Hello,

We inspect power lines and support police and rescue teams. We need a six-rotor utility drone that carries our camera heads, and we will take 200 a year.

It should be of the 1,200 mm class, measured between opposite rotor axes, to suit our landing pads. The payload is 4 kg. Our heads bolt on with four M4 screws on a 100 mm square, have a 120 mm square flange, hang up to 350 mm below it, and plug into a four-pin M12 socket, coding A. With the full payload the aircraft must hover for 27 minutes and weigh no more than 20 kg.

It flies over people. If one rotor stops, or one battery drops out, there must be enough lift left to come down. The pilot needs a stop that works even if the autopilot has failed. Heading must hold beside live lines, where a compass cannot be trusted.

We fly in rain, at up to 15 m/s through the air. The body with its electronics must meet IP43. Pilots are not always gentle: allow for a level landing at 1.5 m/s with payload.

One person sets it up from a van, without tools. The largest piece must fit a bay of 1,250 x 1,150 mm, 700 mm high; the rest has racks. Batteries are changed by hand between flights. A damaged motor or propeller must be exchangeable on site, also without tools, and nothing that comes off may go back where it would work wrongly.

The builder is a light metal and plastics workshop. It does not lay up fibre laminates.

Regards

## Design

**What the rotors must lift**

The mass budget is 12.4 kg: 7.4 kg of aircraft and two packs of 2.5 kg. Metal arms and frame may bring that to about 13.9 kg, an estimate until the first one is weighed, so I size for 17.9 kg with payload, or 176 N. That is 29 N a rotor in hover. For control and for a lost rotor I want twice that, 58 N.

**Six rotors on a 600 mm radius**

Neighbouring axes stand 600 mm apart, so a 568 mm propeller leaves 32 mm between tips. Eight rotors on the same circle would stand 459 mm apart and take propellers of about 427 mm. Their total disc area would be a quarter smaller and the hover power about 15% higher: 27 minutes would then use 99% of the charge. Four rotors could swing larger propellers, but could not stay level after losing one.

If one of six stops, its opposite is throttled back. The other four give 4 x 58 = 232 N against 176 N. Each then needs about 1.2 N m, above the motor's continuous 1.0, so the pilot must land at once. With alternating directions those four cannot hold heading and tilt independently, so heading is given up.

**Motor and energy**

Hover takes about 0.8 N m at 3,230 rpm, full thrust 1.57 N m at 4,560 rpm. A bought 6012 outrunner of 130 rpm/V gives 1.0 N m continuously and 1.6 at peak. At full speed it generates 4,560 / 130 = 35 V, which leaves room under 44.4 V. It drives the propeller directly; a reducer would only add mass.

Two 11 Ah packs hold 2 x 11 x 44.4 = 977 Wh. Hovering draws 1,870 W, so 27 minutes take 842 Wh. They work in parallel, each through its own plug and fuse. One pack can supply the 42 A of hover, but its 100 A fuse does not allow the 120 A of full thrust for long.

**Getting it into the van**

Assembled, the motors alone span more than the bay. Folding arms would fit, but a damaged motor would still need tools and every lead would flex at a hinge. So each arm pulls out complete with motor, speed controller and propeller. The remaining body on its gear measures 1,128 x 1,011 x 590 mm.

An aluminium spigot slides 45 mm into a socket, and a hand-turned M62 x 1.5 collar draws its flange tight. Thrust puts 58 x 0.309 = 18 N m on this joint. A dowel in the socket meets a keyway that lies on top for one direction of rotation and below for the other. An arm of the wrong direction only enters upside down, and then the connector's cut corners stop it about 7 mm out, before the pins touch. The price is two kinds of spare arm, each in two colours.

**Arms that the shop can make**

Arm and pod are one hollow body of two pressed halves in 0.8 mm 5052 aluminium, laser-welded. At 1,200 arms a year press tools are reasonable. The root is 50 mm across; 18 N m gives about 12 N/mm² there, so stiffness sets the section. A turned cup welded on the pod's rim carries the motor.

The speed controller sits under the motor in cooling air, which enters through slots in the pod's floor and leaves under a cap that turns with the rotor. The pod is therefore wet inside. Motor and controller are weatherproof, and a rubber bung closes off the arm.

**A frame inside a skin**

Polycarbonate has about a thirtieth of aluminium's stiffness, so a load-bearing plastic shell would let the arms sway. Six folded 1 mm brackets tie the sockets to a 1.2 mm lower plate and the 1.5 mm battery deck, all in 5052. These lie 66 mm apart. At their rivets, about 495 mm inside the rotor's axis, full thrust bends with 58 x 0.495 = 29 N m, which puts about 435 N in each. I estimate 97 N/mm² at the bracket's worst corner, against a yield of 193. The shells are thermoformed polycarbonate with a 1.5 mm wall, and mainly keep out the weather.

**A lid for batteries and antennas**

The packs lie side by side under a hinged lid 362 mm across. It is polycarbonate, because two satellite receivers look through it. They sit 200 mm apart, and heading comes from the line between them.

At 15 m/s the suction is about 138 Pa, or 14 N over the lid. With no frame behind it, the lid gets a 2 mm wall. A sprung aluminium hook catches a keeper by 3 mm; its tooth is an arc about the pivot, so a pull on the lid does not turn it. The fittings are printed in PA12: at 200 of each a year, curved plates do not repay moulds. The contact inserts, at 2,400, do.

**Legs that bend**

The payload face stands 406 mm up. A landing at 1.5 m/s brings ½ x 17.9 x 1.5² = 20 J. Stiff struts giving 5 mm would see at least 4 kN; bent tubes serve as a spring. By estimate they take 33 J over 30 mm before yielding.

Legs of 27 x 1.4 mm in 6061 slide over cross tubes of 24 x 1.2 mm. With motors off, about 473 N comes up each foot, 380 mm outside its stud: 180 N m, or 385 N/mm² in the middle of the cross tube. 6061 would yield at about 276, so this tube is 7075, which yields at about 500. Each leg hangs on an M5 stud in a milled anchor, riveted between two bracket cheeks. The skids run 4 mm above the soles of the feet and help on uneven ground.

**Payload and wiring**

Four silicone bobbins of 8 N/mm carry the payload plate. They sag 39 / 32 = 1.2 mm and put the payload at 14 Hz, well below the rotors' 54 Hz in hover.

Plus and minus leads run side by side so that their fields cancel. A board with a fuse for each arm feeds the six sockets, and the leads run on inside the arms. The pilot's stop works the main switch through the receiver's own output, without the flight controller. The receiver also has a 5 V converter of its own on the power board: fed through the flight controller, it would die with that controller's supply, and the stop with it. The lid's looms have a loop behind the packs so that it can open.

**Assembly and service**

Sockets go into brackets and brackets on the lower plate; anchors and studs follow. This frame is bonded into the lower shell, the radios and main switch go in, and the upper shell closes the body. Then come gear, payload mount, board, controller and deck, and last arms, propellers, packs and lid. With the packs out, the lid's stay cords untied and its looms unplugged, the deck lifts out after 28 screws from above, four of them in the battery sockets. Changing a propeller alone takes a key; on site the whole arm is changed.

**Check against the brief**

- Wheelbase 1,200 mm: met.
- Payload 4 kg, its bolt pattern, flange and M12 socket: met. Room below: met, 406 mm, and about 370 mm with the gear and the bobbins pressed down. The 20 mm then left under a 350 mm head rest on estimated springs, and are to be measured in the drop test.
- Mass under 20 kg: met on the estimate, 17.9 kg; to be weighed.
- 27 minutes: met by calculation at 86% of the charge. With a 20% reserve it is 25 minutes; whether the 27 must include one is to be asked of the buyer, and would take packs of about 13 Ah, since larger ones also weigh more. To be flown.
- Rotor lost: lift met, 232 N; the descent is to be tested. Battery lost: met for hover.
- Independent stop: met for a flight controller that hangs or loses its supply, since the receiver has its own; to be tested with that controller's supply cut. A dead receiver still passes on no stop; that would take a second one. Heading beside lines: to be tested.
- IP43: to be tested, for body and arm plugs; the pods are outside it.
- 15 m/s: to be tested. At 18 m/s I expect only about 1 mm of the hook's catch to remain.
- Landing at 1.5 m/s: met for a single level one, by calculation. Repeated ones are not: at the stud holes the cross tube sees about 3 x 193 = 580 N/mm² and the leg about 3 x 131 = 390, both above yield, so both need a thicker wall there. A tilted one at 1 m/s may push 900 N into a stud and yield small patches of a bracket, which needs thicker sheet round the anchor before release; a drop test must show.
- Bay: met. Set-up, battery change and arm exchange without tools: met. Wrong refitting: met for an arm's direction, by key and connector, and for a propeller changed alone, by its drive pins. With pins square to the screws both hands would fit, and also upside down. One of the wrong hand would push down and tip the aircraft at take-off, and an upturned one lifts poorly. So the pins stand out of square, by 10° anticlockwise on anticlockwise rotors and by 30° clockwise on the others. Turning a propeller over mirrors its angle, and any wrong one misses the pins by at least 20°, or 2.6 mm. It then rests on them 7.8 mm too high, where its screws end 1 mm short of their thread. The caps have holes for both directions and pins in one pair, which is checked before each cap is bonded to its motor; the propellers are drilled to order. Still open: a red arm fits a white one's place and misleads the pilot about the front, and the lid's two looms, if swapped, turn the heading by 180°. The colours need keys of their own, the looms unlike plugs.
- No laminate lay-up: met; the propellers are bought.

One more weak spot remains. I estimate frame vibrations at up to 53 Hz, close to the 54 Hz of hover. The propellers must be balanced, and a tap test should come before the first flight. A chipped blade could still crack an arm's joint over people, so whatever the test finds swaying near a hover speed must be stiffened, at some cost in mass. A safe distance between the two speeds is missed until then: which parts to stiffen, and by how much, has to be worked out from the test. The model below has no such stiffening, and no aircraft goes out before the tap test is passed.

design.py (build123d, millimetres) builds the pieces and their assembly, and ends with product, the parts list, where each made piece names the folder of its shop programs. Its other words: bodies: what moves as one, the first standing still; joins: how the copies of a body hold; joints: a tree, each at 0 in the pose drawn; stops: copies that meet at the end of a range; springs: their two ends; cables: drawn only; order: each copy with the way it comes from, and how far; show: about six seconds of the product at work; carries: the load of its use; yearly: how many are made in a year; spec: the ratings, loads, sizes and flows of such a product; drives: what moves each axis; tools: tool points with their payload; balances: it walks, flies, swims or balances. Part 1 of 3:

FILE: design.py
"""Hexacopter, 1.2 m class: round shell with a hinged lid, six plug-in arms, fixed skids.

Pieces of the body are drawn about the centre axis, with z = 0 in the plane of the stubs.
Pieces of an arm are drawn with x pointing outward from that axis.
"""
import functools
import math

from build123d import *


# ---------------------------------------------------------------- layout
ROTOR_R = 600  # centre to each rotor axis
ARM_Z = 498  # floor to the plane of the stubs
ARM_ANGLES = [30 + 60 * k for k in range(6)]  # even places turn anticlockwise, odd ones clockwise
GAP_ANGLES = [a - 30 for a in ARM_ANGLES]  # between the arms; the latch is at 0
WHITE_ARMS, RED_ARMS = (0, 5), (1, 2, 3, 4)
BLADE_ANGLES = (0, 0, 0, 1.5, 0, 0)
WALL = 1.5
LID_WALL = 2
ARM_WALL = 0.8
CLEAR = {2.2: 2.4, 2.5: 2.9, 3: 3.4, 4: 4.5, 5: 5.3, 6: 6.4}  # clearance holes by thread
CLINCH_HOLE = {3: 4.2, 4: 5.4}  # for self-clinching nuts and standoffs; a self-clinching stud takes a hole of its thread's size
PITCH = {2.5: 0.45, 3: 0.5, 4: 0.7, 5: 0.8, 6: 1}
RIVET_D, RIVET_HOLE_D = 3.2, 3.3  # blind rivets
PILOT_HOLE = 1.8  # for thread-forming screws of 2.2
LEAD_IN = 0.5
BOND = 0.09  # thinnest glue line or weld gap, at trimmed edges such as the seams of body and arms
PIN_PRESS = 0.02  # how much smaller than a dowel its hole is reamed

# ---------------------------------------------------------------- body
BODY_R = 200.5
BELLY, BELLY_ROUND, FLANK_R = -80, 24, 330
LEDGE, LEDGE_ROUND, SHOULDER_R = 54, 6, 135
LIP_R, LIP_TOP, LIP_DRAFT = 172, 62, 6  # raised rim inside the gasket
STUB_D, STUB_END, STUB_BLEND = 61, 277, 11
CHANNEL_ROOF, CHANNEL_W, CHANNEL_SLOPE = -68, 27, 25  # the legs lie in two channels of the belly
VENT_D, VENT_R, MEMBRANE = 4, 110, (12.7, 0.3)  # the barometer breathes through two membranes in the belly
STRIP_W, STRIP_ARC, STRIP_GLUE = 12, 34, 0.03  # strips inside the seam
GASKET_T, GASKET_R = 4.5, (174.5, 184)  # soft closed-cell EPDM, 20 kPa at 30%; the lid's rim sinks 1.5 mm into it

# ---------------------------------------------------------------- lid, latch and hinge
LID_R, LID_RIM, LID_TOP, LID_ROUND, LID_DRAFT = 181, 57, 89, 28, 5
BAND_W, BAND_RISE, BAND_FLARE, BAND_ROUND = 90, 3, 1.5, 5
DISC_D, DISC_T, DISC_Y = 80, 2, 100
LID_OPEN, HOOK_OPEN = 110, 14
FITTING_T, FITTING_CORNER, BACKING_T = 2.5, 4, 6
BASE_ANGLE, BASE_H = 17.5, 20  # where the base plates sit on the shoulder
BASE_ADJUST = 1  # their screws stand in slots, by which the gasket's squeeze is set
PIVOT_OUT, PIVOT_UP, PIVOT_D, PIVOT_PLAY = 6, 4.5, 3, 0.2
LUG_BORE, KNUCKLE_BORE = 3.1, 2.95  # a dowel turns in the lugs, and is pressed in the hook or the knuckle
LUG_R, LUG_W, LUG_RUN, HEEL_R = 4, 3.8, 13.5, 7.5
LATCH_W, HOOK_W = 34, 6
LATCH_SCREWS = [(y, up) for y in (-12.5, 12.5) for up in (-6, 6)]
KEEPER_ANGLE, KEEPER_H = 23, 22
KEEPER_SCREWS = [(y, KEEPER_ANGLE + a) for y in (-12.5, 12.5) for a in (-12, 12)]
NOSE_ANGLE, NOSE_OUT, NOSE_R = 20, 6, 1.5
RAMP_FOOT_Z, RIB_ANGLES = 59.5, (34, 43)  # the keeper's rib rises as a ramp to the nose, and runs on above the hook
HOOK_CATCH, HOOK_THROAT, HOOK_HEAD, HOOK_LEAD_IN = 3, 2.4, 6.2, 53  # the tooth reaches this far past the top of the nose
HOOK_TAIL, HOOK_HEEL = 14, 4.5  # from the pivot to the thumb's end and to the stop
SPRING_D, SPRING_WIRE, SPRING_AT, SPRING_SEATS, SPRING_PLAY = 4, 0.5, 9.5, (1.5, 3), 0.4  # under the tail; seats in base and hook
GUIDE_ANGLES, GUIDE_W, GUIDE_R, GUIDE_PLAY = (-50, 50), 16, 158, 0.4  # two fingers centre the lid in the lip
HINGE_W, KNUCKLE_W = 60, 22  # hinge at the rear of the lid
HINGE_SCREWS = [(y, up) for y in (-24, 24) for up in (-6, 6)]
LEAF_ANGLE, LEAF_H = 14, 13
LEAF_SCREWS = [(y, LEAF_ANGLE) for y in (-24, -16, 16, 24)]
EYE_PAD, EYE_LUG, EYE_SLOT, EYE_DROP = (24, 24, 2), (6, 17, 12), (10, 4.5), 7  # inside the lid, for its stays and looms
STAY_Y, STAY_EYE_X, STAY_DECK_X, LOOM_EYE_X = 122, 46, 55, -56

# ---------------------------------------------------------------- frame inside the body
FRAME_R, FRAME_T, FRAME_Z = 186, 1.2, CHANNEL_ROOF + WALL
FRAME_TOP = FRAME_Z + FRAME_T
FRAME_WINDOWS = [(0, 0, 68), (144, 180, 52), (144, 240, 52), (134, 300, 44)]  # radius, angle, diameter
FRAME_SLOT, FRAME_SLOT_R = (76, 38), 126  # under each bracket
BRACKET_T, BRACKET_BEND, BRACKET_FROM = 1, 1.5, 78  # a bracket ties each socket to the lower plate and the deck
HOOD, HOOD_GLUE, HOOD_RIVETS, HOOD_KNEE = (150, 190), 0.15, (158, 182), -10
SOLE_END, SOLE_EDGE, SOLE_RIVETS, SOLE_RIVET_Y = 167, 43, (96, 114), 37
ANCHOR_W, ANCHOR_H, ANCHOR_TIE_H, ANCHOR_EAR_T, ANCHOR_ROUND = 12, 43, 6, 2, 3  # hangs a leg's stud between two cheeks
ANCHOR_BOSS_H, ANCHOR_THREAD_L, ANCHOR_DRILL_L, ANCHOR_RIVETS = 16, 10, 14, (26, 36)  # above the lower plate
CHEEK_NOTCH_END, CHEEK_NOTCH_Z = 183, FRAME_TOP + ANCHOR_BOSS_H + ANCHOR_ROUND  # the anchor's boss passes under the cheek
SHELF_END, SHELF_EDGE, SHELF_NUTS, SHELF_NUT_Y = 142, 14, (88, 136), 20.5  # a round relief fills the room between shelf and hood
CHEEK_WINDOW, CHEEK_WINDOW_D = (112, -33), 34  # under the hood the cheek is whole, since the arm's bending enters there
DECK_R, DECK_T, DECK_Z, DECK_NOSE = 148, 1.5, -1, (160, 44)
DECK_WINDOW, DECK_WINDOW_Y, DECK_ROUND, DECK_REAR_WINDOW = (44, 56), 42, 10, (-120, 36)
PACK, PACK_Y = (206, 91, 64), 47.5  # twelve cells, 11 Ah
PACK_LEADS_Z = (41, 52)
PAD, PAD_HOLE_D = (36, 80, 4), 8
STRAP_X, STRAP_W, STRAP_T, STRAP_SLOT = 41, 20, 1.2, (22, 5)
PACK_Z = DECK_Z + DECK_T + PAD[2]
XT90, XT90_X, XT90_Y, XT90_POLES, XT90_SCREWS = (10.5, 21.5), 134, 11, 5.5, 16  # XT90-S anti-spark connector
BOARD_D, BOARD_T, BOARD_POST, BOARD_POST_L = 150, 2, 30, 12
BOARD_Z = FRAME_Z + BOARD_POST_L
BOARD_HOLE_D = 3.2
OUTLET_R, OUTLET_PITCH, OUTLET_HOLE_D = 68, 7.2, 4.5  # XT60 sockets for the six arms
INLET, INLET_HOLE_D = (56, 11), 4.4  # wire holes for the leads from the main switch
BOARD_PORTS = {"power A": (-56, 7.5), "power B": (-56, -7.5), "payload": (27, -50), "receiver": (27, 50)}
TRAY, TRAY_T, TRAY_POST_L, DAMPER_D, DAMPER_H = (88, 72), 2, 20, 8, 8
TRAY_Z = BOARD_Z + BOARD_T + TRAY_POST_L + DAMPER_H
CONTROLLER = (84, 54, 14)
UNIT_R, UNIT_SCREWS, UNIT_EAR_T = 138, 26, 2  # main switch and radios stand between the brackets, each on two ears
MAIN_SWITCH, RADIO, RADIO_ANGLES = (44, 30, 38), (44, 26, 12), (120, 60)
ANTENNA_AT, ANTENNA_L, ANTENNA_STUD_L, COAX_HOLE_D = (150, 28), (105, 80), 8, 12  # beside each radio, hanging from the belly
GNSS_D, GNSS_H = 60, 14
BUTTON_X, BUTTON_HOLE_D, BUTTON_WINDOW_D = 100, 12.2, 13
PAYLOAD_SOCKET_R, PAYLOAD_SOCKET_ANGLE, PAYLOAD_SOCKET_HOLE_D = 124, 300, 16.2
PAYLOAD_T, PAYLOAD_RIM, PAYLOAD_WINDOW = 2, 12, (78, 132)
PAYLOAD_FACE = 100  # payload face: four M4 on a 100 mm square, clear for a flange of 120
PAYLOAD_POST, PAYLOAD_POST_D, PAYLOAD_POST_L, PAYLOAD_STUD_L = (54, 72), 8, 35, 10
BOBBIN_D, BOBBIN_END_D, BOBBIN_NECK_D, BOBBIN_WALL, BOBBIN_FOOT = 20, 14, 11, 1.5, 10
PAYLOAD_Z = FRAME_Z - PAYLOAD_POST_L + BOBBIN_FOOT

# ---------------------------------------------------------------- arm plug; z runs outward from the socket's mouth
MOUTH = 291
COLLAR_D, COLLAR_FROM, COLLAR_TO = 69, -15, 6
NOSE_D, NOSE_TO = 56, 12
COLLAR_THREAD, COLLAR_PITCH, THREAD_L, COLLAR_TURNS = 62, 1.5, 7.4, 5  # M62 x 1.5
THREAD_PLAY = 0.08  # off the socket's thread and on the collar's: 6g in 6H once both are anodised
COLLAR_SKIRT_D, COLLAR_RELIEF_D, COLLAR_LIP_D = 62.4, 62.6, 56.3
PLUG_D, PLUG_PLAY, PLUG_L = 54, 0.08, 45
FLANGE_D, FLANGE_T = 60, 3
ROOT_GLUE, SEAT_D, SEAT_L = 0.3, 48, 8
SOCKET_L, SOCKET_D, SOCKET_LAP, SOCKET_TAIL_D, SOCKET_DEPTH, SOCKET_SEAT_L = MOUTH - HOOD[0], 57.6, 35, 55.6, 60.5, 5
WAIST_D, WAIST_Z, WAIST_L = 53.2, -27, 18  # the spigot bears on two lands
RELIEF_D, RELIEF_W = 59.8, 2.4
CORD, GROOVE_W = 1.5, 2.2  # O-rings 51 x 1.5 and 60 x 1.5
SEAL_Z, SEAL_GROOVE_D, BRAKE_Z, BRAKE_GROOVE_D = -3.3, 51.6, -11.9, 60
KEY_Z, KEY_D, KEY_L, KEY_TIP_R = -8.6, 3, 4, 25.75  # a dowel in the socket, which finds the spigot's keyway 30 mm before the connector meets
KEYWAY_W, KEYWAY_R, KEYWAY_MOUTH, KEYWAY_FLARE = 3.1, 25.6, 9, 7  # it ends short of the seal
INSERT_D, INSERT_T, INSERT_SKIRT, INSERT_PLAY = 51, 1.5, 6, 0.1
INSERT_PIN_D, INSERT_PIN_L, INSERT_PIN_Z = 2.5, 6, 2.5
ROOT_PIN_Z, ROOT_PIN_HOLE_D = -13, 2.6  # a like pin clocks the arm in its spigot
CONNECTOR, CONNECTOR_SCREWS, CONNECTOR_POLES, CONNECTOR_FLANGE = (10, 22), 15, 6.5, 2
CONNECTOR_FLOAT, CONNECTOR_LEAD_IN, BUSH_D, BUSH_HEAD, BUSH_PLAY = 0.5, 0.8, 3.6, (5.6, 0.5), 0.1  # the receptacle floats on two bushes
CONNECTOR_SCREW_SPOTS = [(0, -CONNECTOR_SCREWS), (0, CONNECTOR_SCREWS)]

# ---------------------------------------------------------------- arm and pod
MAIN_WIRE, PACK_WIRE, ARM_WIRE, PHASE_WIRE, LOOM, TWIN, COAX, SINGLE, STAY = 6, 5, 3.5, 2.5, 3, 2, 2, 1.3, 2  # outside diameters
ARM_D, ARM_ROOT = 50, MOUTH - PLUG_L + SEAT_L + BOND
ARM_LEVEL, ARM_BEND_R, ARM_RISE = 350, 500, 14
ARM_ROWS = [(310, ARM_D), (335, 49.8), (360, 49), (385, 47.8), (410, 46.3), (435, 44.6), (460, 43), (485, 41.8), (510, 41.2),
            (535, 41), (560, 41), (585, 41)]  # way along the arm, diameter
POD_R, POD_MOUTH_R, POD_TOP, POD_KNEE, POD_KNEE_R = 47.5, 40, 95, 44, 200
POD_FLOOR, POD_ROUND, POD_BLEND = 20, 3, 11
POD_OPENING_D = 86  # the speed controller goes in through it
BUNG_AT, BUNG_H, BUNG_WALL, BUNG_SQUEEZE = 524, 8, 1.5, 0.3  # shuts the arm off from the pod, which is open to rain
DRAIN_X, DRAIN_Y, DRAIN = 312, 4, (10, 0.9)  # slots at the arm's lowest point
CAP_D, CAP_H, CAP_WALL, CAP_TOP = 93, 6, 1.2, 104
CAP_BOSS_D, CAP_BOSS_H = 24, 3.5
MOTOR_D, MOTOR_H, MOTOR_PCD, MOTOR_PILOT_D = 69, 32, 30, 4  # 6012 outrunner: four M4 on a 30 mm circle
MOTOR_SLOTS, MOTOR_POLES, STATOR_D, STACK = 24, 28, 60, (10, 22)
MOTOR_SHAFT_D, MOTOR_BEARING, MOTOR_BEARINGS_Z = 6, (15, 5), (2, 19)
MOTOR_Z = CAP_TOP - CAP_WALL - MOTOR_H
MOUNT_R, MOUNT_T, MOUNT_WALL, MOUNT_BORE = 39.1, 3.5, 1, 16  # a cup round the motor
MOUNT_FLANGE_T, MOUNT_TOP = 1.5, 100.5  # its flange seats on the pod's rim, and its lip stands up inside the cap's skirt
TAB_W, TAB_PLAY = 6, 0.4  # a tab of the rim clocks it
MOUNT_WINDOW_R, MOUNT_SPOKE, MOUNT_WINDOW_ROUND = (20, 32), 9, 3.5
MOUNT_Z = MOTOR_Z - MOUNT_T
ESC, ESC_SCREW_R, ESC_EAR = (34, 34, 8), 27, 8.8
FLOOR_PLAY, FLOOR_POST_R, FLOOR_POST_D, FLOOR_POST_BORE, FLOOR_POST_END = 0.4, 35.2, 7.6, 5.2, 2
FLOOR_VENTS, FLOOR_VENT = (-21, -14, -7, 0, 7, 14, 21), (40, 3)  # cooling air and drain
DRAFT, ROOT_ROUND = 0.6, 0.5  # of moulded walls and bosses

# ---------------------------------------------------------------- propeller
PROP_R, PROP_PITCH, CAMBER = 284, 203, 0.05  # 22 x 8 inch
HUB_W, HUB_T, HUB_L = 26, 4.5, 42
BLADE_ROWS = [(48, -13.2, 13.8, 4.4, 0.05), (55, -13.6, 18.5, 4.3, 0.22), (65, -14.2, 25, 4.2, 0.48), (80, -15, 31, 4.1, 0.78),
              (100, -15.6, 34, 4, 0.97), (125, -16, 33, 3.8, 1), (155, -16, 29, 3.4, 1), (190, -15.4, 24, 3, 1),
              (225, -14.4, 19, 2.6, 1), (257, -13, 14.6, 2.3, 1), (PROP_R, -11.4, 11, 2, 1)]  # radius, two edges, thickness, share of blade shape
NOSE_T, TAIL_T = 1.4, 0.9
PROP_SCREW_R, DRIVE_PIN_R, DRIVE_PIN_D, DRIVE_PIN_L = 6, 7.5, 3, 12  # on pins of this length a wrong propeller stands too high for its screws
DRIVE_PIN_ANGLES = (10, -30)  # out of square with the screws, on anticlockwise and on clockwise rotors
WASHER_D, WASHER_T, WASHER_EDGE = 22, 4, 0.8
COUNTERSINK_D = 6.8
PROP_Z = CAP_TOP + CAP_BOSS_H

LEG_X, TRACK = 138, 984
LEG_D, LEG_WALL, LEG_BEND_R, LEG_KNEE, LEG_SPLAY = 27, 1.4, 90, 245, 45
LEG_FROM, LEG_STUD_Y, LEG_STUD_L = 34, 112, 55  # the stud passes through the middle of the lap, where leg and cross tube share the bending
SADDLE, SADDLE_WEB, LEG_PAD_T = (20, 20, 4), 1.5, 2  # a rubber pad lets the saddle rock as the gear springs
LEG_Z = ARM_Z + CHANNEL_ROOF - LEG_PAD_T - SADDLE_WEB - LEG_D / 2
CROSS_D, CROSS_WALL, CROSS_L = 24, 1.2, 380  # the gear's spring: with the legs it takes a level landing at 1.9 m/s
FOOT_D, FOOT_L, FOOT_SOLE, FOOT_SEAT_D = 24.8, 30, 1.5, 25
SKID_D, SKID_WALL, SKID_Z, SKID_L, SKID_GLUE = 18, 0.8, 13, 1128, 0.2
SKID_SEAM, SKID_SCREW_X, SKID_PLUG_T = 166, 182, 3
SPLICE_D, SPLICE_BORE, SPLICE_L = 16.1, 11, 68

LOW, HIGH = (Align.CENTER, Align.CENTER, Align.MIN), (Align.CENTER, Align.CENTER, Align.MAX)


def polar(r, angle):
    return Vector(r * math.cos(math.radians(angle)), r * math.sin(math.radians(angle)))


def corners(x, y):
    return [(x, y), (-x, y), (-x, -y), (x, -y)]


def flat(*points):
    return [(p.X, p.Y) for p in points]


def turned(spots, angles):
    return flat(*(Vector(spot).rotate(Axis.Z, angle) for angle in angles for spot in spots))


def tan(angle):
    return math.tan(math.radians(angle))


def half_section(points):
    """A half section of (radius, z) points, to be revolved about z."""
    with BuildSketch(Plane.XZ) as section:
        Polygon(*points, align=None)
    return section.sketch


def groove(d, z, width):
    return half_section([(d / 2, z - width / 2), (d, z - width / 2), (d, z + width / 2), (d / 2, z + width / 2)])


# ================================================================ body
def wall_radius(z, inset=0.0):
    arc = SHOULDER_R if z > 0 else FLANK_R
    return BODY_R - arc + math.sqrt((arc - inset) ** 2 - z * z)


@functools.cache
def drum(inset=0.0):
    """The round body without its stubs, closed above the lip."""
    low, high, top = BELLY + inset, LEDGE - inset, LIP_TOP + 8
    heel, edge, root = (wall_radius(low, inset), low), (wall_radius(high, inset), high), (LIP_R - inset, high)
    with BuildPart() as solid:
        with BuildSketch(Plane.XZ) as section:
            with BuildLine():
                RadiusArc(heel, (BODY_R - inset, 0), inset - FLANK_R)
                RadiusArc((BODY_R - inset, 0), edge, inset - SHOULDER_R)
                Polyline(edge, root, (root[0] - (top - high) * tan(LIP_DRAFT), top), (0, top), (0, low), heel)
            make_face()
            for corner, radius in ((heel, BELLY_ROUND - inset), (edge, LEDGE_ROUND - inset), (root, 2 + inset)):
                fillet(section.vertices().sort_by_distance((*corner, 0))[0], radius)
        revolve(axis=Axis.Z)
    return solid.part


@functools.cache
def hull(inset=0.0, stub_end=STUB_END):
    """The body with its six blended stubs and the channels for the legs."""
    with BuildPart() as solid:
        add(drum(inset))
        for angle in ARM_ANGLES:
            with BuildSketch(Plane.YZ.rotated((0, 0, angle)).offset(LIP_R)):
                Circle(STUB_D / 2 - inset)
            extrude(amount=stub_end - LIP_R)
        fillet(solid.edges().filter_by(GeomType.BSPLINE), STUB_BLEND + inset)
        roof, half = CHANNEL_ROOF + inset, CHANNEL_W / 2 + inset * tan(45 - CHANNEL_SLOPE / 2)
        for x in (-LEG_X, LEG_X):
            with BuildSketch(Plane.XZ) as channel:
                flare = half + 20 * tan(CHANNEL_SLOPE)
                Polygon((x - flare, roof - 20), (x + flare, roof - 20), (x + half, roof), (x - half, roof), align=None)
                fillet(channel.vertices().group_by(Axis.Y)[-1], 3 + inset)
            extrude(amount=BODY_R, both=True, mode=Mode.SUBTRACT)
            fillet(solid.edges(Select.NEW), 3 - inset)
    return solid.part


@functools.cache
def shell():
    with BuildPart() as skin:
        add(hull())
        add(hull(WALL, STUB_END + 2), mode=Mode.SUBTRACT)
    return skin.part


LEG_STUD_SPOTS = corners(LEG_X, LEG_STUD_Y)
PAYLOAD_POST_SPOTS = corners(*PAYLOAD_POST)
PAYLOAD_SOCKET = polar(PAYLOAD_SOCKET_R, PAYLOAD_SOCKET_ANGLE)
ANTENNA_SPOTS = turned([ANTENNA_AT], RADIO_ANGLES)
VENT_SPOTS = [(0, -VENT_R), (0, VENT_R)]
BELLY_HOLES = ([(x, y, CLEAR[5]) for x, y in LEG_STUD_SPOTS] + [(x, y, PAYLOAD_POST_D + 0.6) for x, y in PAYLOAD_POST_SPOTS]
               + [(x, y, VENT_D) for x, y in VENT_SPOTS] + [(x, y, CLEAR[6]) for x, y in ANTENNA_SPOTS]
               + [(BUTTON_X, 0, BUTTON_HOLE_D), (PAYLOAD_SOCKET.X, PAYLOAD_SOCKET.Y, PAYLOAD_SOCKET_HOLE_D)])


def make_lower_shell():
    with BuildPart() as lower:
        add(shell())
        split(bisect_by=Plane.XY.offset(-BOND), keep=Keep.BOTTOM)
        for x, y, d in BELLY_HOLES:
            with Locations((x, y, BELLY - 1)):
                Cylinder(d / 2, FRAME_TOP - BELLY, align=LOW, mode=Mode.SUBTRACT)
    return lower.part


# The top face of a base plate: x runs round the body, y up the shoulder, z outward.
BASE_FACE = Plane((BODY_R - SHOULDER_R + polar(SHOULDER_R + FITTING_T, BASE_ANGLE).X, 0, polar(SHOULDER_R + FITTING_T, BASE_ANGLE).Y),
                  (0, 1, 0), (polar(1, BASE_ANGLE).X, 0, polar(1, BASE_ANGLE).Y))
PIVOT = BASE_FACE.from_local_coords((0, PIVOT_UP, PIVOT_OUT))
REAR = Rot(0, 0, 180)


def base_seats(screws):
    return [BASE_FACE.location * Pos(y, up, 0) for y, up in screws]


SHOULDER_SEATS = base_seats(LATCH_SCREWS) + [REAR * seat for seat in base_seats(HINGE_SCREWS)]


def make_upper_shell():
    with BuildPart() as upper:
        add(shell())
        split(bisect_by=Plane.XY.offset(BOND))
        split(bisect_by=Plane.XY.offset(LIP_TOP), keep=Keep.BOTTOM)
        with Locations(*SHOULDER_SEATS):
            Cylinder(CLEAR[2.2] / 2, 8, align=HIGH, mode=Mode.SUBTRACT)
    return upper.part


STRIP_R = wall_radius(STRIP_W / 2, WALL) - STRIP_GLUE


def make_seam_strip():
    with BuildPart() as strip:
        with BuildSketch(Plane.XZ):
            with Locations((STRIP_R - WALL / 2, 0)):
                Rectangle(WALL, STRIP_W)
        revolve(axis=Axis.Z, revolution_arc=STRIP_ARC)
    return strip.part


def make_gasket():
    with BuildPart() as gasket:
        with BuildSketch():
            Circle(GASKET_R[1])
            Circle(GASKET_R[0], mode=Mode.SUBTRACT)
        extrude(amount=GASKET_T)
    return gasket.part


# ================================================================ lid
LID_CORNER_R = LID_R - (LID_TOP - LID_RIM) * tan(LID_DRAFT)
BAND_CENTRE = Vector(LID_CORNER_R + BAND_FLARE - LID_ROUND * tan(45 - LID_DRAFT / 2), LID_TOP + BAND_RISE - LID_ROUND)  # of its rounded edge
LID_SKIRT = LID_RIM - 10  # the form runs on below the rim


@functools.cache
def dome(inset=0.0, band=False):
    top = LID_TOP + BAND_RISE * band - inset
    corner = LID_CORNER_R + BAND_FLARE * band - inset * tan(45 - LID_DRAFT / 2)
    with BuildPart() as solid:
        with BuildSketch(Plane.YZ) as section:
            Polygon((0, LID_SKIRT), (corner + (top - LID_SKIRT) * tan(LID_DRAFT), LID_SKIRT), (corner, top), (0, top), align=None)
            fillet(section.vertices().sort_by_distance((corner, top, 0))[0], LID_ROUND - inset)
        revolve(axis=Axis.Z)
    return solid.part


@functools.cache
def lid_form(inset=0.0):
    """The dome with the raised band that runs from hinge to latch."""
    half = BAND_W / 2 - inset
    with BuildPart() as solid:
        add(dome(inset, True))
        Box(3 * LID_R, 2 * half, 3 * LID_TOP, mode=Mode.INTERSECT)
        fillet([e for e in solid.edges() if abs(abs(e.center().Y) - half) < 0.01 and e.center().Z > LID_SKIRT + 1], BAND_ROUND - inset)
        add(dome(inset))
    return solid.part


def band_point(angle, out):
    return BAND_CENTRE + polar(LID_ROUND + out, angle)


def band_seat(y, angle):
    """Where a screw head bears on a fitting that follows the band's rounded edge."""
    at, way = band_point(angle, FITTING_T), polar(1, angle)
    return Rot(0, 0, math.degrees(math.asin(y / at.X))) * Plane((at.X, 0, at.Y), (0, 1, 0), (way.X, 0, way.Y)).location


def band_seats(screws):
    return [band_seat(y, angle) for y, angle in screws]


LID_SEATS = band_seats(KEEPER_SCREWS) + [REAR * seat for seat in band_seats(LEAF_SCREWS)]


def make_lid():
    with BuildPart() as lid:
        add(lid_form())
        add(lid_form(LID_WALL), mode=Mode.SUBTRACT)
        split(bisect_by=Plane.XY.offset(LID_RIM))
        with Locations(*LID_SEATS):
            Cylinder(CLEAR[2.2] / 2, 8, align=HIGH, mode=Mode.SUBTRACT)
    return lid.part


def make_lid_disc():
    with BuildPart() as disc:
        Cylinder(DISC_D / 2, DISC_T, align=LOW)
    return disc.part


def make_lid_eye():
    """Hangs below z = 0. A loom's plug passes through its slot."""
    with BuildPart() as eye:
        with BuildSketch():
            RectangleRounded(*EYE_PAD[:2], FITTING_CORNER)
        extrude(amount=-EYE_PAD[2])
        with BuildSketch(Plane.YZ) as lug:
            Rectangle(*EYE_LUG[1:], align=(Align.CENTER, Align.MAX))
            fillet(lug.vertices().group_by(Axis.Y)[0], FITTING_CORNER)
            with Locations((0, -EYE_DROP)):
                SlotOverall(*EYE_SLOT, mode=Mode.SUBTRACT)
        extrude(amount=EYE_LUG[0] / 2, both=True)
        fillet(eye.faces().filter_by_position(Axis.Z, -EYE_PAD[2], -EYE_PAD[2]).filter_by(Plane.XY)[0].inner_wires()[0].edges(), 1.5)
    return eye.part


def make_lid_guide():
    """Bonded in the lid's rounded edge; its finger enters the lip on a slope."""
    r, tip = LIP_R - WALL - (LIP_TOP - LEDGE) * tan(LIP_DRAFT) - GUIDE_PLAY, LEDGE - 4
    with BuildPart() as guide:
        with BuildSketch(Plane.XZ):
            Polygon((GUIDE_R, LID_TOP), (GUIDE_R, LID_TOP - 8), (r - 5, LIP_TOP), (r - 5, tip), (r - 3, tip), (r, LIP_TOP - 4), (r, LIP_TOP + 3),
                    (LID_R, LID_TOP - 14), (LID_R, LID_TOP), align=None)
        revolve(axis=Axis.Z)
        with Locations((LID_R, 0, 0)):
            Box(LID_R, GUIDE_W, 3 * LID_TOP, mode=Mode.INTERSECT)
        add(dome(LID_WALL), mode=Mode.INTERSECT)
    return guide.part


# ================================================================ latch and hinge
PIVOT_XZ = Vector(PIVOT.X, PIVOT.Z)
NOSE = band_point(NOSE_ANGLE, NOSE_OUT)
HOOK_L, HOOK_LEAN = (NOSE - PIVOT_XZ).length, Vector(1, 0).get_angle(NOSE - PIVOT_XZ)


def heel(swing):
    """The corner, seen from the pivot, that meets the base plate after this swing."""
    return polar(HEEL_R, BASE_ANGLE + 180 + math.degrees(math.acos(PIVOT_OUT / HEEL_R)) + swing)


def base_plate(width, gap, screws):
    with BuildPart() as base:
        with BuildSketch(BASE_FACE):
            RectangleRounded(width, BASE_H, FITTING_CORNER)
        extrude(amount=-8)
        chamfer(base.faces().sort_by(Axis(BASE_FACE.origin, BASE_FACE.z_dir))[-1].edges(), LEAD_IN)
        add(drum(), mode=Mode.SUBTRACT)
        for side in (-1, 1):
            with BuildSketch(Plane(BASE_FACE.from_local_coords((side * (gap + LUG_W) / 2, PIVOT_UP, 0)), BASE_FACE.y_dir, (0, 1, 0))):
                Polygon((-LUG_RUN, -1), (LUG_R, -1), (LUG_R, PIVOT_OUT), *flat(Vector(0, PIVOT_OUT) + polar(LUG_R, 115)), (-LUG_RUN, LUG_R), align=None)
                with Locations((0, PIVOT_OUT)):
                    Circle(LUG_R)
                    Circle(LUG_BORE / 2, mode=Mode.SUBTRACT)
            extrude(amount=LUG_W / 2, both=True)
        with BuildSketch(BASE_FACE):
            with Locations(*screws):
                SlotCenterToCenter(2 * BASE_ADJUST, CLEAR[2.2], rotation=90)
        extrude(amount=-8, mode=Mode.SUBTRACT)
    return base.part


def base_backing(width, screws):
    with BuildPart() as backing:
        with BuildSketch(BASE_FACE.offset(-FITTING_T - WALL - BACKING_T - 1)):
            RectangleRounded(width, BASE_H - 1, 2)
        extrude(amount=BACKING_T + 2)
        add(drum(WALL), mode=Mode.INTERSECT)
        with Locations(*base_seats(screws)):
            Cylinder(PILOT_HOLE / 2, 14, align=HIGH, mode=Mode.SUBTRACT)
    return backing.part


def band_plate(width, height, angle, outer, inner, seats, hole):
    """A plate that follows the band's rounded edge, between two depths under its surface."""
    with BuildPart() as plate:
        with BuildSketch(Plane(band_seat(0, angle)).offset(1)):
            RectangleRounded(width, height, FITTING_CORNER)
        extrude(amount=-20)
        add(dome(outer, True), mode=Mode.INTERSECT)
        add(dome(inner, True), mode=Mode.SUBTRACT)
        with Locations(*seats):
            Cylinder(hole / 2, 28, mode=Mode.SUBTRACT)
    return plate.part


SPRING_SEAT = BASE_FACE.location * Pos(0, PIVOT_UP - SPRING_AT, -SPRING_SEATS[0])


def make_latch_base():
    with BuildPart() as base:
        add(base_plate(LATCH_W, HOOK_W + 2 * PIVOT_PLAY, LATCH_SCREWS))
        with Locations(SPRING_SEAT):
            Cylinder((SPRING_D + SPRING_PLAY) / 2, PIVOT_OUT, align=LOW, mode=Mode.SUBTRACT)
    return base.part


def make_hinge_base():
    return base_plate(HINGE_W, KNUCKLE_W + 2 * PIVOT_PLAY, HINGE_SCREWS)


def make_latch_backing():
    return base_backing(LATCH_W, LATCH_SCREWS)


def make_hinge_backing():
    return base_backing(HINGE_W, HINGE_SCREWS)


def make_keeper_backing():
    return band_plate(LATCH_W, KEEPER_H - 2, KEEPER_ANGLE, LID_WALL, LID_WALL + BACKING_T, band_seats(KEEPER_SCREWS), PILOT_HOLE)


def make_leaf_backing():
    return band_plate(HINGE_W, LEAF_H - 2, LEAF_ANGLE, LID_WALL, LID_WALL + BACKING_T, band_seats(LEAF_SCREWS), PILOT_HOLE)


def make_keeper():
    foot = Vector(LID_CORNER_R + BAND_FLARE + (LID_TOP + BAND_RISE - RAMP_FOOT_Z) * tan(LID_DRAFT), RAMP_FOOT_Z)
    start, end = RIB_ANGLES
    with BuildPart() as keeper:
        add(band_plate(LATCH_W, KEEPER_H, KEEPER_ANGLE, -FITTING_T, 0, band_seats(KEEPER_SCREWS), CLEAR[2.2]))
        with BuildSketch(Plane.XZ):
            with Locations(NOSE):
                Circle(NOSE_R)
            Polygon(*flat(NOSE + polar(NOSE_R, 150), band_point(NOSE_ANGLE - 4, -1), foot - (1, 0), foot + (1, 0), NOSE + polar(NOSE_R, -13)), align=None)
            Polygon(*flat(band_point(start, 1), band_point(start, NOSE_OUT + NOSE_R), band_point(end, FITTING_T + 1), band_point(end, 1)), align=None)
        extrude(amount=HOOK_W / 2, both=True)
        add(dome(0, True), mode=Mode.SUBTRACT)
    return keeper.part


def on_hook(up, out):
    """A place along the base plate and out from it, counted from the pivot, in the hook's own axes."""
    return polar(up, BASE_ANGLE + 90 - HOOK_LEAN) + polar(out, BASE_ANGLE - HOOK_LEAN)


TAIL_UNDER = HOOK_TAIL * tan(HOOK_OPEN) - PIVOT_OUT / math.cos(math.radians(HOOK_OPEN))  # its end meets the base plate when the hook is open
SPRING_L = SPRING_SEATS[0] + PIVOT_OUT + TAIL_UNDER + SPRING_SEATS[1]


def hook_outline():
    """Along x from its pivot. The tooth's face is an arc about the pivot, so that no pull on the lid turns the hook."""
    face = HOOK_L + NOSE_R
    tip, throat = polar(face, math.degrees(HOOK_CATCH / face)), Vector(face - 2, -HOOK_THROAT)
    brow = tip + polar(1.2, -15)
    crest, back = brow + polar(6, -HOOK_LEAD_IN), Vector(HOOK_L + 1, -HOOK_HEAD)
    with BuildSketch() as outline:
        with BuildLine():
            catch = RadiusArc(tip, polar(face, -math.degrees(0.5 / face)), face)
            TangentArc(catch @ 1, throat, tangent=catch % 1)
            Polyline(throat, on_hook(HOOK_HEEL + 1, -LUG_R), on_hook(HOOK_HEEL, -PIVOT_OUT), on_hook(0, -LUG_R), on_hook(-LUG_R, TAIL_UNDER),
                     on_hook(-HOOK_TAIL, TAIL_UNDER), on_hook(-HOOK_TAIL, LUG_R - 3))
            RadiusArc(on_hook(-HOOK_TAIL, LUG_R - 3), on_hook(3 - HOOK_TAIL, LUG_R), -3)
            Polyline(on_hook(3 - HOOK_TAIL, LUG_R), on_hook(0, LUG_R), back)
            RadiusArc(back, crest, -5)
            Polyline(crest, brow, tip)
        make_face()
        fillet([outline.vertices().sort_by_distance(corner)[0] for corner in (on_hook(-LUG_R, TAIL_UNDER), on_hook(0, LUG_R))], 2 * LUG_R)
    return outline.sketch


def make_latch_hook():
    with BuildPart() as hook:
        extrude(hook_outline(), amount=HOOK_W / 2, both=True)
        Hole((PIVOT_D - PIN_PRESS) / 2)
        with Locations(Plane(on_hook(-SPRING_AT, TAIL_UNDER + SPRING_SEATS[1]), z_dir=on_hook(0, -1))):
            Cylinder((SPRING_D + SPRING_PLAY) / 2, PIVOT_OUT, align=LOW, mode=Mode.SUBTRACT)
    return hook.part


def make_latch_spring():
    return ring(SPRING_D, SPRING_D - 2 * SPRING_WIRE, SPRING_L)


def make_hinge_leaf():
    tail = heel(LID_OPEN)
    under = math.degrees(math.atan2(tail.Y, tail.X) - math.acos(LUG_R / HEEL_R))
    with BuildPart() as leaf:
        add(band_plate(HINGE_W, LEAF_H, LEAF_ANGLE, -FITTING_T, 0, band_seats(LEAF_SCREWS), CLEAR[2.2]))
        with BuildSketch(Plane.XZ):
            Polygon(*flat(PIVOT_XZ + polar(LUG_R, BASE_ANGLE + 180), PIVOT_XZ + polar(LUG_R, under), PIVOT_XZ + tail,
                          PIVOT_XZ + Vector(-2, 13), band_point(LEAF_ANGLE + 7, FITTING_T), band_point(LEAF_ANGLE + 7, 1.5),
                          band_point(LEAF_ANGLE - 10, 1.5), PIVOT_XZ + Vector(-7, 9)), align=None)
            with Locations(PIVOT_XZ):
                Circle(LUG_R)
                Circle(KNUCKLE_BORE / 2, mode=Mode.SUBTRACT)
        extrude(amount=KNUCKLE_W / 2, both=True)
    return leaf.part


# ================================================================ frame
BOARD_POST_SPOTS = corners(BOARD_POST, BOARD_POST)
UNIT_EARS = [(-UNIT_SCREWS, 0), (UNIT_SCREWS, 0)]
UNIT_SCREW_SPOTS = turned([(UNIT_R + x, y) for x, y in UNIT_EARS], (0, *RADIO_ANGLES))
SOLE_HOLES = [(x, s * SOLE_RIVET_Y) for s in (1, -1) for x in SOLE_RIVETS]
SHELF_HOLES = [(x, s * SHELF_NUT_Y) for s in (1, -1) for x in SHELF_NUTS]
SOLE_RIVET_SPOTS, DECK_SCREW_SPOTS = turned(SOLE_HOLES, ARM_ANGLES), turned(SHELF_HOLES, ARM_ANGLES)
FRAME_HOLES = {CLINCH_HOLE[3]: BOARD_POST_SPOTS + UNIT_SCREW_SPOTS, RIVET_HOLE_D: SOLE_RIVET_SPOTS, 4: PAYLOAD_POST_SPOTS, CLEAR[5]: LEG_STUD_SPOTS,
               COAX_HOLE_D: ANTENNA_SPOTS, BUTTON_WINDOW_D: [(BUTTON_X, 0)]}


def make_lower_plate():
    with BuildPart() as plate:
        with BuildSketch():
            Circle(FRAME_R)
            for r, angle, d in FRAME_WINDOWS:
                with Locations(polar(r, angle)):
                    Circle(d / 2, mode=Mode.SUBTRACT)
            with PolarLocations(FRAME_SLOT_R, 6, ARM_ANGLES[0]):
                SlotOverall(*FRAME_SLOT, mode=Mode.SUBTRACT)
            for d, spots in FRAME_HOLES.items():
                with Locations(*spots):
                    Circle(d / 2, mode=Mode.SUBTRACT)
        extrude(amount=FRAME_T)
    return plate.part


HOOD_R = SOCKET_TAIL_D / 2 + HOOD_GLUE
CHEEK_LOW, CHEEK_HIGH = FRAME_TOP + BRACKET_T + BRACKET_BEND, DECK_Z - BRACKET_T - BRACKET_BEND  # where its bends begin
ANCHOR_AT = Vector(LEG_X, LEG_STUD_Y).rotate(Axis.Z, -ARM_ANGLES[0])  # along and across its bracket, a leg's stud stands under one cheek
ANCHOR_HALF = HOOD_R - HOOD_GLUE
CHEEK_HOLES = [(x, 0) for x in HOOD_RIVETS] + [(ANCHOR_AT.X, FRAME_TOP + up) for up in ANCHOR_RIVETS]


def cheek_outline():
    relief = (HOOD[0] - SHELF_END) / 2
    with BuildSketch() as cheek:
        Polygon((BRACKET_FROM, CHEEK_LOW), (SOLE_END, CHEEK_LOW), (SOLE_END, CHEEK_NOTCH_Z), (CHEEK_NOTCH_END, CHEEK_NOTCH_Z), (HOOD[1], HOOD_KNEE),
                (HOOD[1], 0), (HOOD[0], 0), (HOOD[0], CHEEK_HIGH), (BRACKET_FROM, CHEEK_HIGH), align=None)
        fillet(cheek.vertices().sort_by_distance((SOLE_END, CHEEK_NOTCH_Z, 0))[0], ANCHOR_ROUND)
        with Locations((SHELF_END + relief, CHEEK_HIGH)):
            SlotCenterToCenter(2 * BRACKET_T, 2 * relief, rotation=90, mode=Mode.SUBTRACT)
        with Locations(CHEEK_WINDOW):
            Circle(CHEEK_WINDOW_D / 2, mode=Mode.SUBTRACT)
    return cheek.sketch


def bent_edge(y, z, out, up, edge):
    """The section of a flange: a quarter bend about (y, z), and a flat that runs from it the way `out` to `edge`."""
    with BuildSketch(Plane.YZ.offset(BRACKET_FROM)) as section:
        with Locations((y, z)):
            Circle(BRACKET_BEND + BRACKET_T)
            Circle(BRACKET_BEND, mode=Mode.SUBTRACT)
        with Locations((y - out * BRACKET_BEND, z + up * BRACKET_BEND)):
            Rectangle(2 * BRACKET_BEND, 2 * BRACKET_BEND, mode=Mode.INTERSECT)
        with Locations(((y + edge) / 2, z + up * (BRACKET_BEND + BRACKET_T / 2))):
            Rectangle(abs(edge - y), BRACKET_T)
    return section.sketch


def make_arm_bracket():
    """A hood over the socket's tail and two cheeks, each with a sole for the lower plate and a shelf for the deck."""
    with BuildPart() as bracket:
        with BuildSketch(Plane.XZ.offset(-HOOD_R)):
            add(cheek_outline())
        extrude(amount=-BRACKET_T)
        extrude(bent_edge(HOOD_R + BRACKET_T + BRACKET_BEND, CHEEK_LOW, 1, -1, SOLE_EDGE), amount=SOLE_END - BRACKET_FROM, dir=(1, 0, 0))
        extrude(bent_edge(HOOD_R - BRACKET_BEND, CHEEK_HIGH, -1, 1, SHELF_EDGE), amount=SHELF_END - BRACKET_FROM, dir=(1, 0, 0))
        mirror(about=Plane.XZ)
        with BuildSketch(Plane.YZ.offset(HOOD[0])):
            Circle(HOOD_R + BRACKET_T)
            Circle(HOOD_R, mode=Mode.SUBTRACT)
            split(bisect_by=Plane.XZ, keep=Keep.BOTTOM)
        extrude(amount=HOOD[1] - HOOD[0])
        with Locations(*[(x, 0, z) for x, z in CHEEK_HOLES]):
            Cylinder(RIVET_HOLE_D / 2, 3 * HOOD_R, rotation=(90, 0, 0), mode=Mode.SUBTRACT)
        for spots, d in ((SOLE_HOLES, RIVET_HOLE_D), (SHELF_HOLES, CLINCH_HOLE[3])):
            with Locations(*spots):
                Hole(d / 2)
    return bracket.part


def anchor_outline():
    inner, standing = ANCHOR_HALF - ANCHOR_EAR_T, (Align.CENTER, Align.MIN)
    with BuildSketch() as outline:
        Rectangle(2 * ANCHOR_HALF, ANCHOR_H, align=standing)
        with Locations((0, ANCHOR_TIE_H)):
            Rectangle(2 * inner, ANCHOR_H, align=standing, mode=Mode.SUBTRACT)
        with Locations((ANCHOR_AT.Y, 0)):
            Rectangle(ANCHOR_W, ANCHOR_BOSS_H, align=standing)
        for corner in ((-inner, ANCHOR_TIE_H), (ANCHOR_AT.Y - ANCHOR_W / 2, ANCHOR_TIE_H), (inner, ANCHOR_BOSS_H), (ANCHOR_HALF, ANCHOR_BOSS_H)):
            fillet(outline.vertices().sort_by_distance((*corner, 0))[0], ANCHOR_ROUND)
    return outline.sketch


def make_leg_anchor():
    """A tapped boss for the stud, on a tie with an ear for each cheek; x runs across the bracket and y up. Turned round, it serves the other side."""
    pilot = (5 - PITCH[5]) / 2
    with BuildPart() as anchor:
        extrude(anchor_outline(), amount=ANCHOR_W / 2, both=True)
        with Locations(*[(0, up, 0) for up in ANCHOR_RIVETS]):
            Cylinder(RIVET_HOLE_D / 2, 3 * HOOD_R, rotation=(0, 90, 0), mode=Mode.SUBTRACT)
        with BuildSketch(), Locations((ANCHOR_AT.Y, 0)):
            Polygon((0, 0), (5 / 2, 0), (5 / 2, ANCHOR_THREAD_L), (pilot, ANCHOR_THREAD_L), (pilot, ANCHOR_DRILL_L - pilot / tan(59)), (0, ANCHOR_DRILL_L), align=None)
        revolve(axis=Axis((ANCHOR_AT.Y, 0, 0), (0, 1, 0)), mode=Mode.SUBTRACT)
    return anchor.part


XT90_SPOTS = [(XT90_X, -XT90_Y), (XT90_X, XT90_Y)]
XT90_SCREW_SPOTS = [(x + s * XT90_SCREWS, y) for x, y in XT90_SPOTS for s in (-1, 1)]


def make_battery_deck():
    """It carries the packs, and is the frame's upper plate."""
    with BuildPart() as deck:
        with BuildSketch() as outline:
            Circle(DECK_R)
            Rectangle(*DECK_NOSE, align=(Align.MIN, Align.CENTER))
            fillet(outline.vertices().filter_by(lambda corner: abs(corner.Y) > 1), DECK_ROUND / 2)
            with Locations((0, -DECK_WINDOW_Y), (0, DECK_WINDOW_Y)):
                RectangleRounded(*DECK_WINDOW, DECK_ROUND, mode=Mode.SUBTRACT)
            with Locations((DECK_REAR_WINDOW[0], 0)):
                Circle(DECK_REAR_WINDOW[1] / 2, mode=Mode.SUBTRACT)
            with GridLocations(2 * STRAP_X, 2 * PACK_Y - 1, 2, 3):
                SlotCenterToCenter(*STRAP_SLOT, mode=Mode.SUBTRACT)
            with Locations(*XT90_SPOTS):
                RectangleRounded(XT90[1] + 0.6, XT90[0] + 0.6, 2, mode=Mode.SUBTRACT)
            with Locations(*DECK_SCREW_SPOTS, *XT90_SCREW_SPOTS, (STAY_DECK_X, -STAY_Y), (STAY_DECK_X, STAY_Y)):
                Circle(CLEAR[3] / 2, mode=Mode.SUBTRACT)
        extrude(amount=DECK_T)
    return deck.part


PAD_AT = polar(SHELF_NUTS[0], ARM_ANGLES[0])

def make_battery_pad():
    """It lies over the inner end of a bracket, and keeps the pack off the heads of two deck screws."""
    with BuildPart() as pad:
        with BuildSketch():
            RectangleRounded(*PAD[:2], 4)
            with PolarLocations(SHELF_NUT_Y, 2, ARM_ANGLES[0] + 90):
                Circle(PAD_HOLE_D / 2, mode=Mode.SUBTRACT)
        extrude(amount=PAD[2] / 2, both=True)
    return pad.part


def make_controller_tray():
    with BuildPart() as tray:
        with BuildSketch():
            RectangleRounded(*TRAY, 8)
            with Locations(*BOARD_POST_SPOTS):
                Circle(CLEAR[3] / 2, mode=Mode.SUBTRACT)
        extrude(amount=TRAY_T)
    return tray.part


def outlet_holes(angle):
    """Plus and minus of the arm at this angle."""
    return [polar(OUTLET_R, angle) + polar(s * OUTLET_PITCH / 2, angle + 90) for s in (1, -1)]


def make_power_board():
    with BuildPart() as board:
        with BuildSketch():
            Circle(BOARD_D / 2)
            with Locations(*BOARD_POST_SPOTS):
                Circle(BOARD_HOLE_D / 2, mode=Mode.SUBTRACT)
            with Locations(*[spot for angle in ARM_ANGLES for spot in outlet_holes(angle)]):
                Circle(OUTLET_HOLE_D / 2, mode=Mode.SUBTRACT)
            with Locations(INLET, (INLET[0], -INLET[1])):
                Circle(INLET_HOLE_D / 2, mode=Mode.SUBTRACT)
        extrude(amount=BOARD_T)
    return board.part


PAYLOAD_FACE_SPOTS = corners(PAYLOAD_FACE / 2, PAYLOAD_FACE / 2)


def make_payload_plate():
    with BuildPart() as plate:
        with BuildSketch():
            RectangleRounded(*[2 * (v + PAYLOAD_RIM) for v in PAYLOAD_POST], PAYLOAD_RIM)
            RectangleRounded(*PAYLOAD_WINDOW, 10, mode=Mode.SUBTRACT)
            with Locations(*PAYLOAD_POST_SPOTS):
                Circle(BOBBIN_NECK_D / 2, mode=Mode.SUBTRACT)
            with Locations(*PAYLOAD_FACE_SPOTS):
                Circle(CLINCH_HOLE[4] / 2, mode=Mode.SUBTRACT)
        extrude(amount=PAYLOAD_T)
    return plate.part


# ================================================================ arm plug
SOCKET_HEAD = STUB_END + BOND - MOUTH
SOCKET_SEAT_END = -SOCKET_DEPTH - SOCKET_SEAT_L
SOCKET_PIN_Z, SPIGOT_PIN_Z = -SOCKET_DEPTH - INSERT_PIN_Z, -PLUG_L + INSERT_PIN_Z
RELIEF_Z = -THREAD_L - RELIEF_W / 2
SOCKET_HEAD_OUTSIDE = [(COLLAR_THREAD / 2 - 1, 0), (COLLAR_THREAD / 2, -1), (COLLAR_THREAD / 2, SOCKET_HEAD)]
SOCKET_TAIL_OUTSIDE = [(SOCKET_TAIL_D / 2 - 0.4, -SOCKET_L), (SOCKET_TAIL_D / 2, 1 - SOCKET_L), (SOCKET_TAIL_D / 2, SOCKET_HEAD - SOCKET_LAP - 2),
                       (SOCKET_D / 2, SOCKET_HEAD - SOCKET_LAP), (SOCKET_D / 2, SOCKET_HEAD), (COLLAR_THREAD / 2, SOCKET_HEAD)]
SOCKET_HEAD_INSIDE = [(PLUG_D / 2 + LEAD_IN, 0), (PLUG_D / 2, -1), (PLUG_D / 2, -SOCKET_DEPTH), (SEAT_D / 2 + LEAD_IN, -SOCKET_DEPTH),
                      (SEAT_D / 2, -SOCKET_DEPTH - LEAD_IN), (SEAT_D / 2, SOCKET_SEAT_END)]
SOCKET_TAIL_INSIDE = [(PLUG_D / 2, -SOCKET_L), (PLUG_D / 2, SOCKET_SEAT_END - 1), (SEAT_D / 2, SOCKET_SEAT_END)]


def radial(r, z, angle=0):
    """A place on the side of a round piece, with its z pointing outward."""
    return Rot(0, 0, angle) * Location((r, 0, z), (0, 90, 0))


SOCKET_PINS = [(radial(0, KEY_Z), KEY_D), (radial(0, SOCKET_PIN_Z, 180), INSERT_PIN_D)]
SPIGOT_PINS = [(radial(0, SPIGOT_PIN_Z, 180), INSERT_PIN_D), (radial(0, ROOT_PIN_Z, 90), INSERT_PIN_D)]
SOCKET_RIVETS = [radial(0, r - MOUTH, angle) for angle in (90, 270) for r in HOOD_RIVETS]


def make_arm_socket():
    """Four rivets through its tail clock it in its bracket."""
    with BuildPart() as socket:
        revolve(half_section(SOCKET_HEAD_OUTSIDE + SOCKET_TAIL_OUTSIDE[-2::-1] + SOCKET_TAIL_INSIDE + SOCKET_HEAD_INSIDE[-2::-1]), Axis.Z)
        revolve(groove(RELIEF_D, RELIEF_Z, RELIEF_W), Axis.Z, mode=Mode.SUBTRACT)
        revolve(groove(BRAKE_GROOVE_D, BRAKE_Z, GROOVE_W), Axis.Z, mode=Mode.SUBTRACT)
        for place, d in SOCKET_PINS:
            with Locations(place):
                Cylinder((d - PIN_PRESS) / 2, COLLAR_D, align=LOW, mode=Mode.SUBTRACT)
        with Locations(*SOCKET_RIVETS):
            Cylinder(RIVET_HOLE_D / 2, COLLAR_D, align=LOW, mode=Mode.SUBTRACT)
    return socket.part


SPIGOT_R = (PLUG_D - PLUG_PLAY) / 2
SPIGOT_BORE_R = (ARM_D + ROOT_GLUE) / 2
SPIGOT_TIP_OUTSIDE = [(SPIGOT_R - 0.6, -PLUG_L), (SPIGOT_R, 1 - PLUG_L), (SPIGOT_R, 0), (FLANGE_D / 2, 0), (FLANGE_D / 2, FLANGE_T)]
SPIGOT_NOSE_OUTSIDE = [(NOSE_D / 2 - LEAD_IN, NOSE_TO), (NOSE_D / 2, NOSE_TO - LEAD_IN), (NOSE_D / 2, FLANGE_T), (FLANGE_D / 2, FLANGE_T)]
SPIGOT_TIP_INSIDE = [(SEAT_D / 2 + LEAD_IN, -PLUG_L), (SEAT_D / 2, LEAD_IN - PLUG_L), (SEAT_D / 2, SEAT_L - PLUG_L)]
SPIGOT_NOSE_INSIDE = [(SPIGOT_BORE_R + LEAD_IN, NOSE_TO), (SPIGOT_BORE_R, NOSE_TO - LEAD_IN), (SPIGOT_BORE_R, SEAT_L - PLUG_L),
                      (SEAT_D / 2, SEAT_L - PLUG_L)]


def keyway_outline():
    """With x along the spigot's axis. Its flared mouth runs out past the tip."""
    half, throat, end, run_out = KEYWAY_W / 2, KEYWAY_FLARE - PLUG_L, KEY_Z + LEAD_IN, -PLUG_L - KEYWAY_FLARE
    with BuildSketch() as keyway:
        with BuildLine():
            Polyline((end, half), (throat, half), (run_out, KEYWAY_MOUTH - half), (run_out, half - KEYWAY_MOUTH), (throat, -half), (end, -half))
            ThreePointArc((end, -half), (end + half, 0), (end, half))
        make_face()
    return keyway.sketch


def make_arm_spigot():
    with BuildPart() as spigot:
        revolve(half_section(SPIGOT_TIP_OUTSIDE + SPIGOT_NOSE_OUTSIDE[-2::-1] + SPIGOT_NOSE_INSIDE + SPIGOT_TIP_INSIDE[-2::-1]), Axis.Z)
        revolve(groove(SEAL_GROOVE_D, SEAL_Z, GROOVE_W), Axis.Z, mode=Mode.SUBTRACT)
        revolve(groove(WAIST_D, WAIST_Z, WAIST_L), Axis.Z, mode=Mode.SUBTRACT)
        with BuildSketch(Plane((KEYWAY_R, 0, 0), (0, 0, 1), (1, 0, 0))):
            add(keyway_outline())
        extrude(amount=KEY_L, mode=Mode.SUBTRACT)
        for place, d in SPIGOT_PINS:
            with Locations(place):
                Cylinder((d - PIN_PRESS) / 2, COLLAR_D, align=LOW, mode=Mode.SUBTRACT)
    return spigot.part


COLLAR_EDGE = 0.8
COLLAR_OUTSIDE = [(COLLAR_D / 2 - COLLAR_EDGE, COLLAR_FROM), (COLLAR_D / 2, COLLAR_FROM + COLLAR_EDGE),
                  (COLLAR_D / 2, COLLAR_TO - COLLAR_EDGE), (COLLAR_D / 2 - COLLAR_EDGE, COLLAR_TO)]
COLLAR_SKIRT = [(COLLAR_SKIRT_D / 2 + LEAD_IN, COLLAR_FROM), (COLLAR_SKIRT_D / 2, COLLAR_FROM + 1), (COLLAR_SKIRT_D / 2, -THREAD_L)]
COLLAR_LIP = [(COLLAR_LIP_D / 2 + 0.3, FLANGE_T), (COLLAR_LIP_D / 2, FLANGE_T + 0.3), (COLLAR_LIP_D / 2, COLLAR_TO)]


def make_collar():
    thread = [(COLLAR_THREAD / 2, -THREAD_L), (COLLAR_THREAD / 2, 0), (COLLAR_RELIEF_D / 2, 0), (COLLAR_RELIEF_D / 2, FLANGE_T)]
    with BuildPart() as collar:
        revolve(half_section(COLLAR_OUTSIDE + (COLLAR_SKIRT + thread + COLLAR_LIP)[::-1]), Axis.Z)
    return collar.part


def make_contact_insert():
    """Its flange bears on z = 0; the notch in its skirt takes the pin that clocks it."""
    r, lean = (SEAT_D - INSERT_PLAY) / 2, INSERT_SKIRT * tan(DRAFT)
    with BuildPart() as insert:
        revolve(half_section([(0, 0), (r - WALL, 0), (r - WALL + lean, -INSERT_SKIRT), (r - lean, -INSERT_SKIRT), (r, 0),
                              (INSERT_D / 2, 0), (INSERT_D / 2, INSERT_T), (0, INSERT_T)]), Axis.Z)
        with Locations(*CONNECTOR_SCREW_SPOTS):
            Cone(2.4, 2.5, 4, align=HIGH)
        fillet([e for e in insert.edges().filter_by(Plane.XY) if abs(e.center().Z) < 0.01 and e.radius < r - 1], ROOT_ROUND)
        with BuildSketch():
            with Locations((r, 0)):
                Rectangle(4 * WALL, INSERT_PIN_D + INSERT_PLAY)
        extrude(amount=-INSERT_SKIRT, taper=-DRAFT, mode=Mode.SUBTRACT)
        with Locations(*CONNECTOR_SCREW_SPOTS):
            Hole(PILOT_HOLE / 2)
        with BuildSketch():
            RectangleRounded(CONNECTOR[0] + 2 * CONNECTOR_FLOAT, CONNECTOR[1] + 2 * CONNECTOR_FLOAT, 2)
        extrude(amount=INSERT_T, mode=Mode.SUBTRACT)
    return insert.part


# ================================================================ arm
def arm_section(way):
    """The plane square to the arm at this distance along it."""
    turn = min(max(way - ARM_LEVEL, 0) / ARM_BEND_R, math.radians(ARM_RISE))
    rest = way - ARM_LEVEL - turn * ARM_BEND_R
    cos, sin = math.cos(turn), math.sin(turn)
    return Plane((ARM_LEVEL + ARM_BEND_R * sin + rest * cos, 0, ARM_BEND_R * (1 - cos) + rest * sin), (sin, 0, -cos), (cos, 0, sin))


POD_TAPER = (POD_R - POD_MOUTH_R) / (POD_TOP - POD_KNEE)
FLOOR_PLANE = Plane.XY.rotated((0, -ARM_RISE, 0))


def pod_radius(z, inset=0.0):
    """In the pod's conical top."""
    return POD_MOUTH_R + (POD_TOP - z) * POD_TAPER - inset * math.hypot(1, POD_TAPER)


@functools.cache
def arm_form(inset=0.0, root=ARM_ROOT, top=POD_TOP):
    floor = Plane((ROTOR_R, 0, POD_FLOOR), FLOOR_PLANE.x_dir, FLOOR_PLANE.z_dir).offset(inset)
    with BuildPart() as solid:
        for way, d in ARM_ROWS:
            with BuildSketch(arm_section(way)):
                Circle(d / 2 - inset)
        loft()
        with BuildSketch(arm_section(root)):
            Circle(ARM_D / 2 - inset)
        extrude(amount=ARM_ROWS[0][0] - root)
        with BuildSketch(Plane.XZ) as pod:
            with Locations((ROTOR_R, 0)):
                Polygon((0, -POD_FLOOR), (POD_R - inset, -POD_FLOOR), (POD_R - inset, POD_KNEE), (pod_radius(top, inset), top), (0, top), align=None)
            fillet(pod.vertices().sort_by_distance((ROTOR_R + POD_R, POD_KNEE, 0))[0], POD_KNEE_R - inset)
        revolve(axis=Axis((ROTOR_R, 0, 0), (0, 0, 1)))
        fillet([e for e in solid.edges().filter_by(GeomType.BSPLINE) if e.bounding_box().min.X > ROTOR_R - 2 * POD_R], POD_BLEND + inset)
        split(bisect_by=floor)
        fillet(solid.faces().filter_by(floor).sort_by(SortBy.AREA)[-1].edges(), POD_ROUND - inset)
    return solid.part


RIM_R = pod_radius(POD_TOP, ARM_WALL)
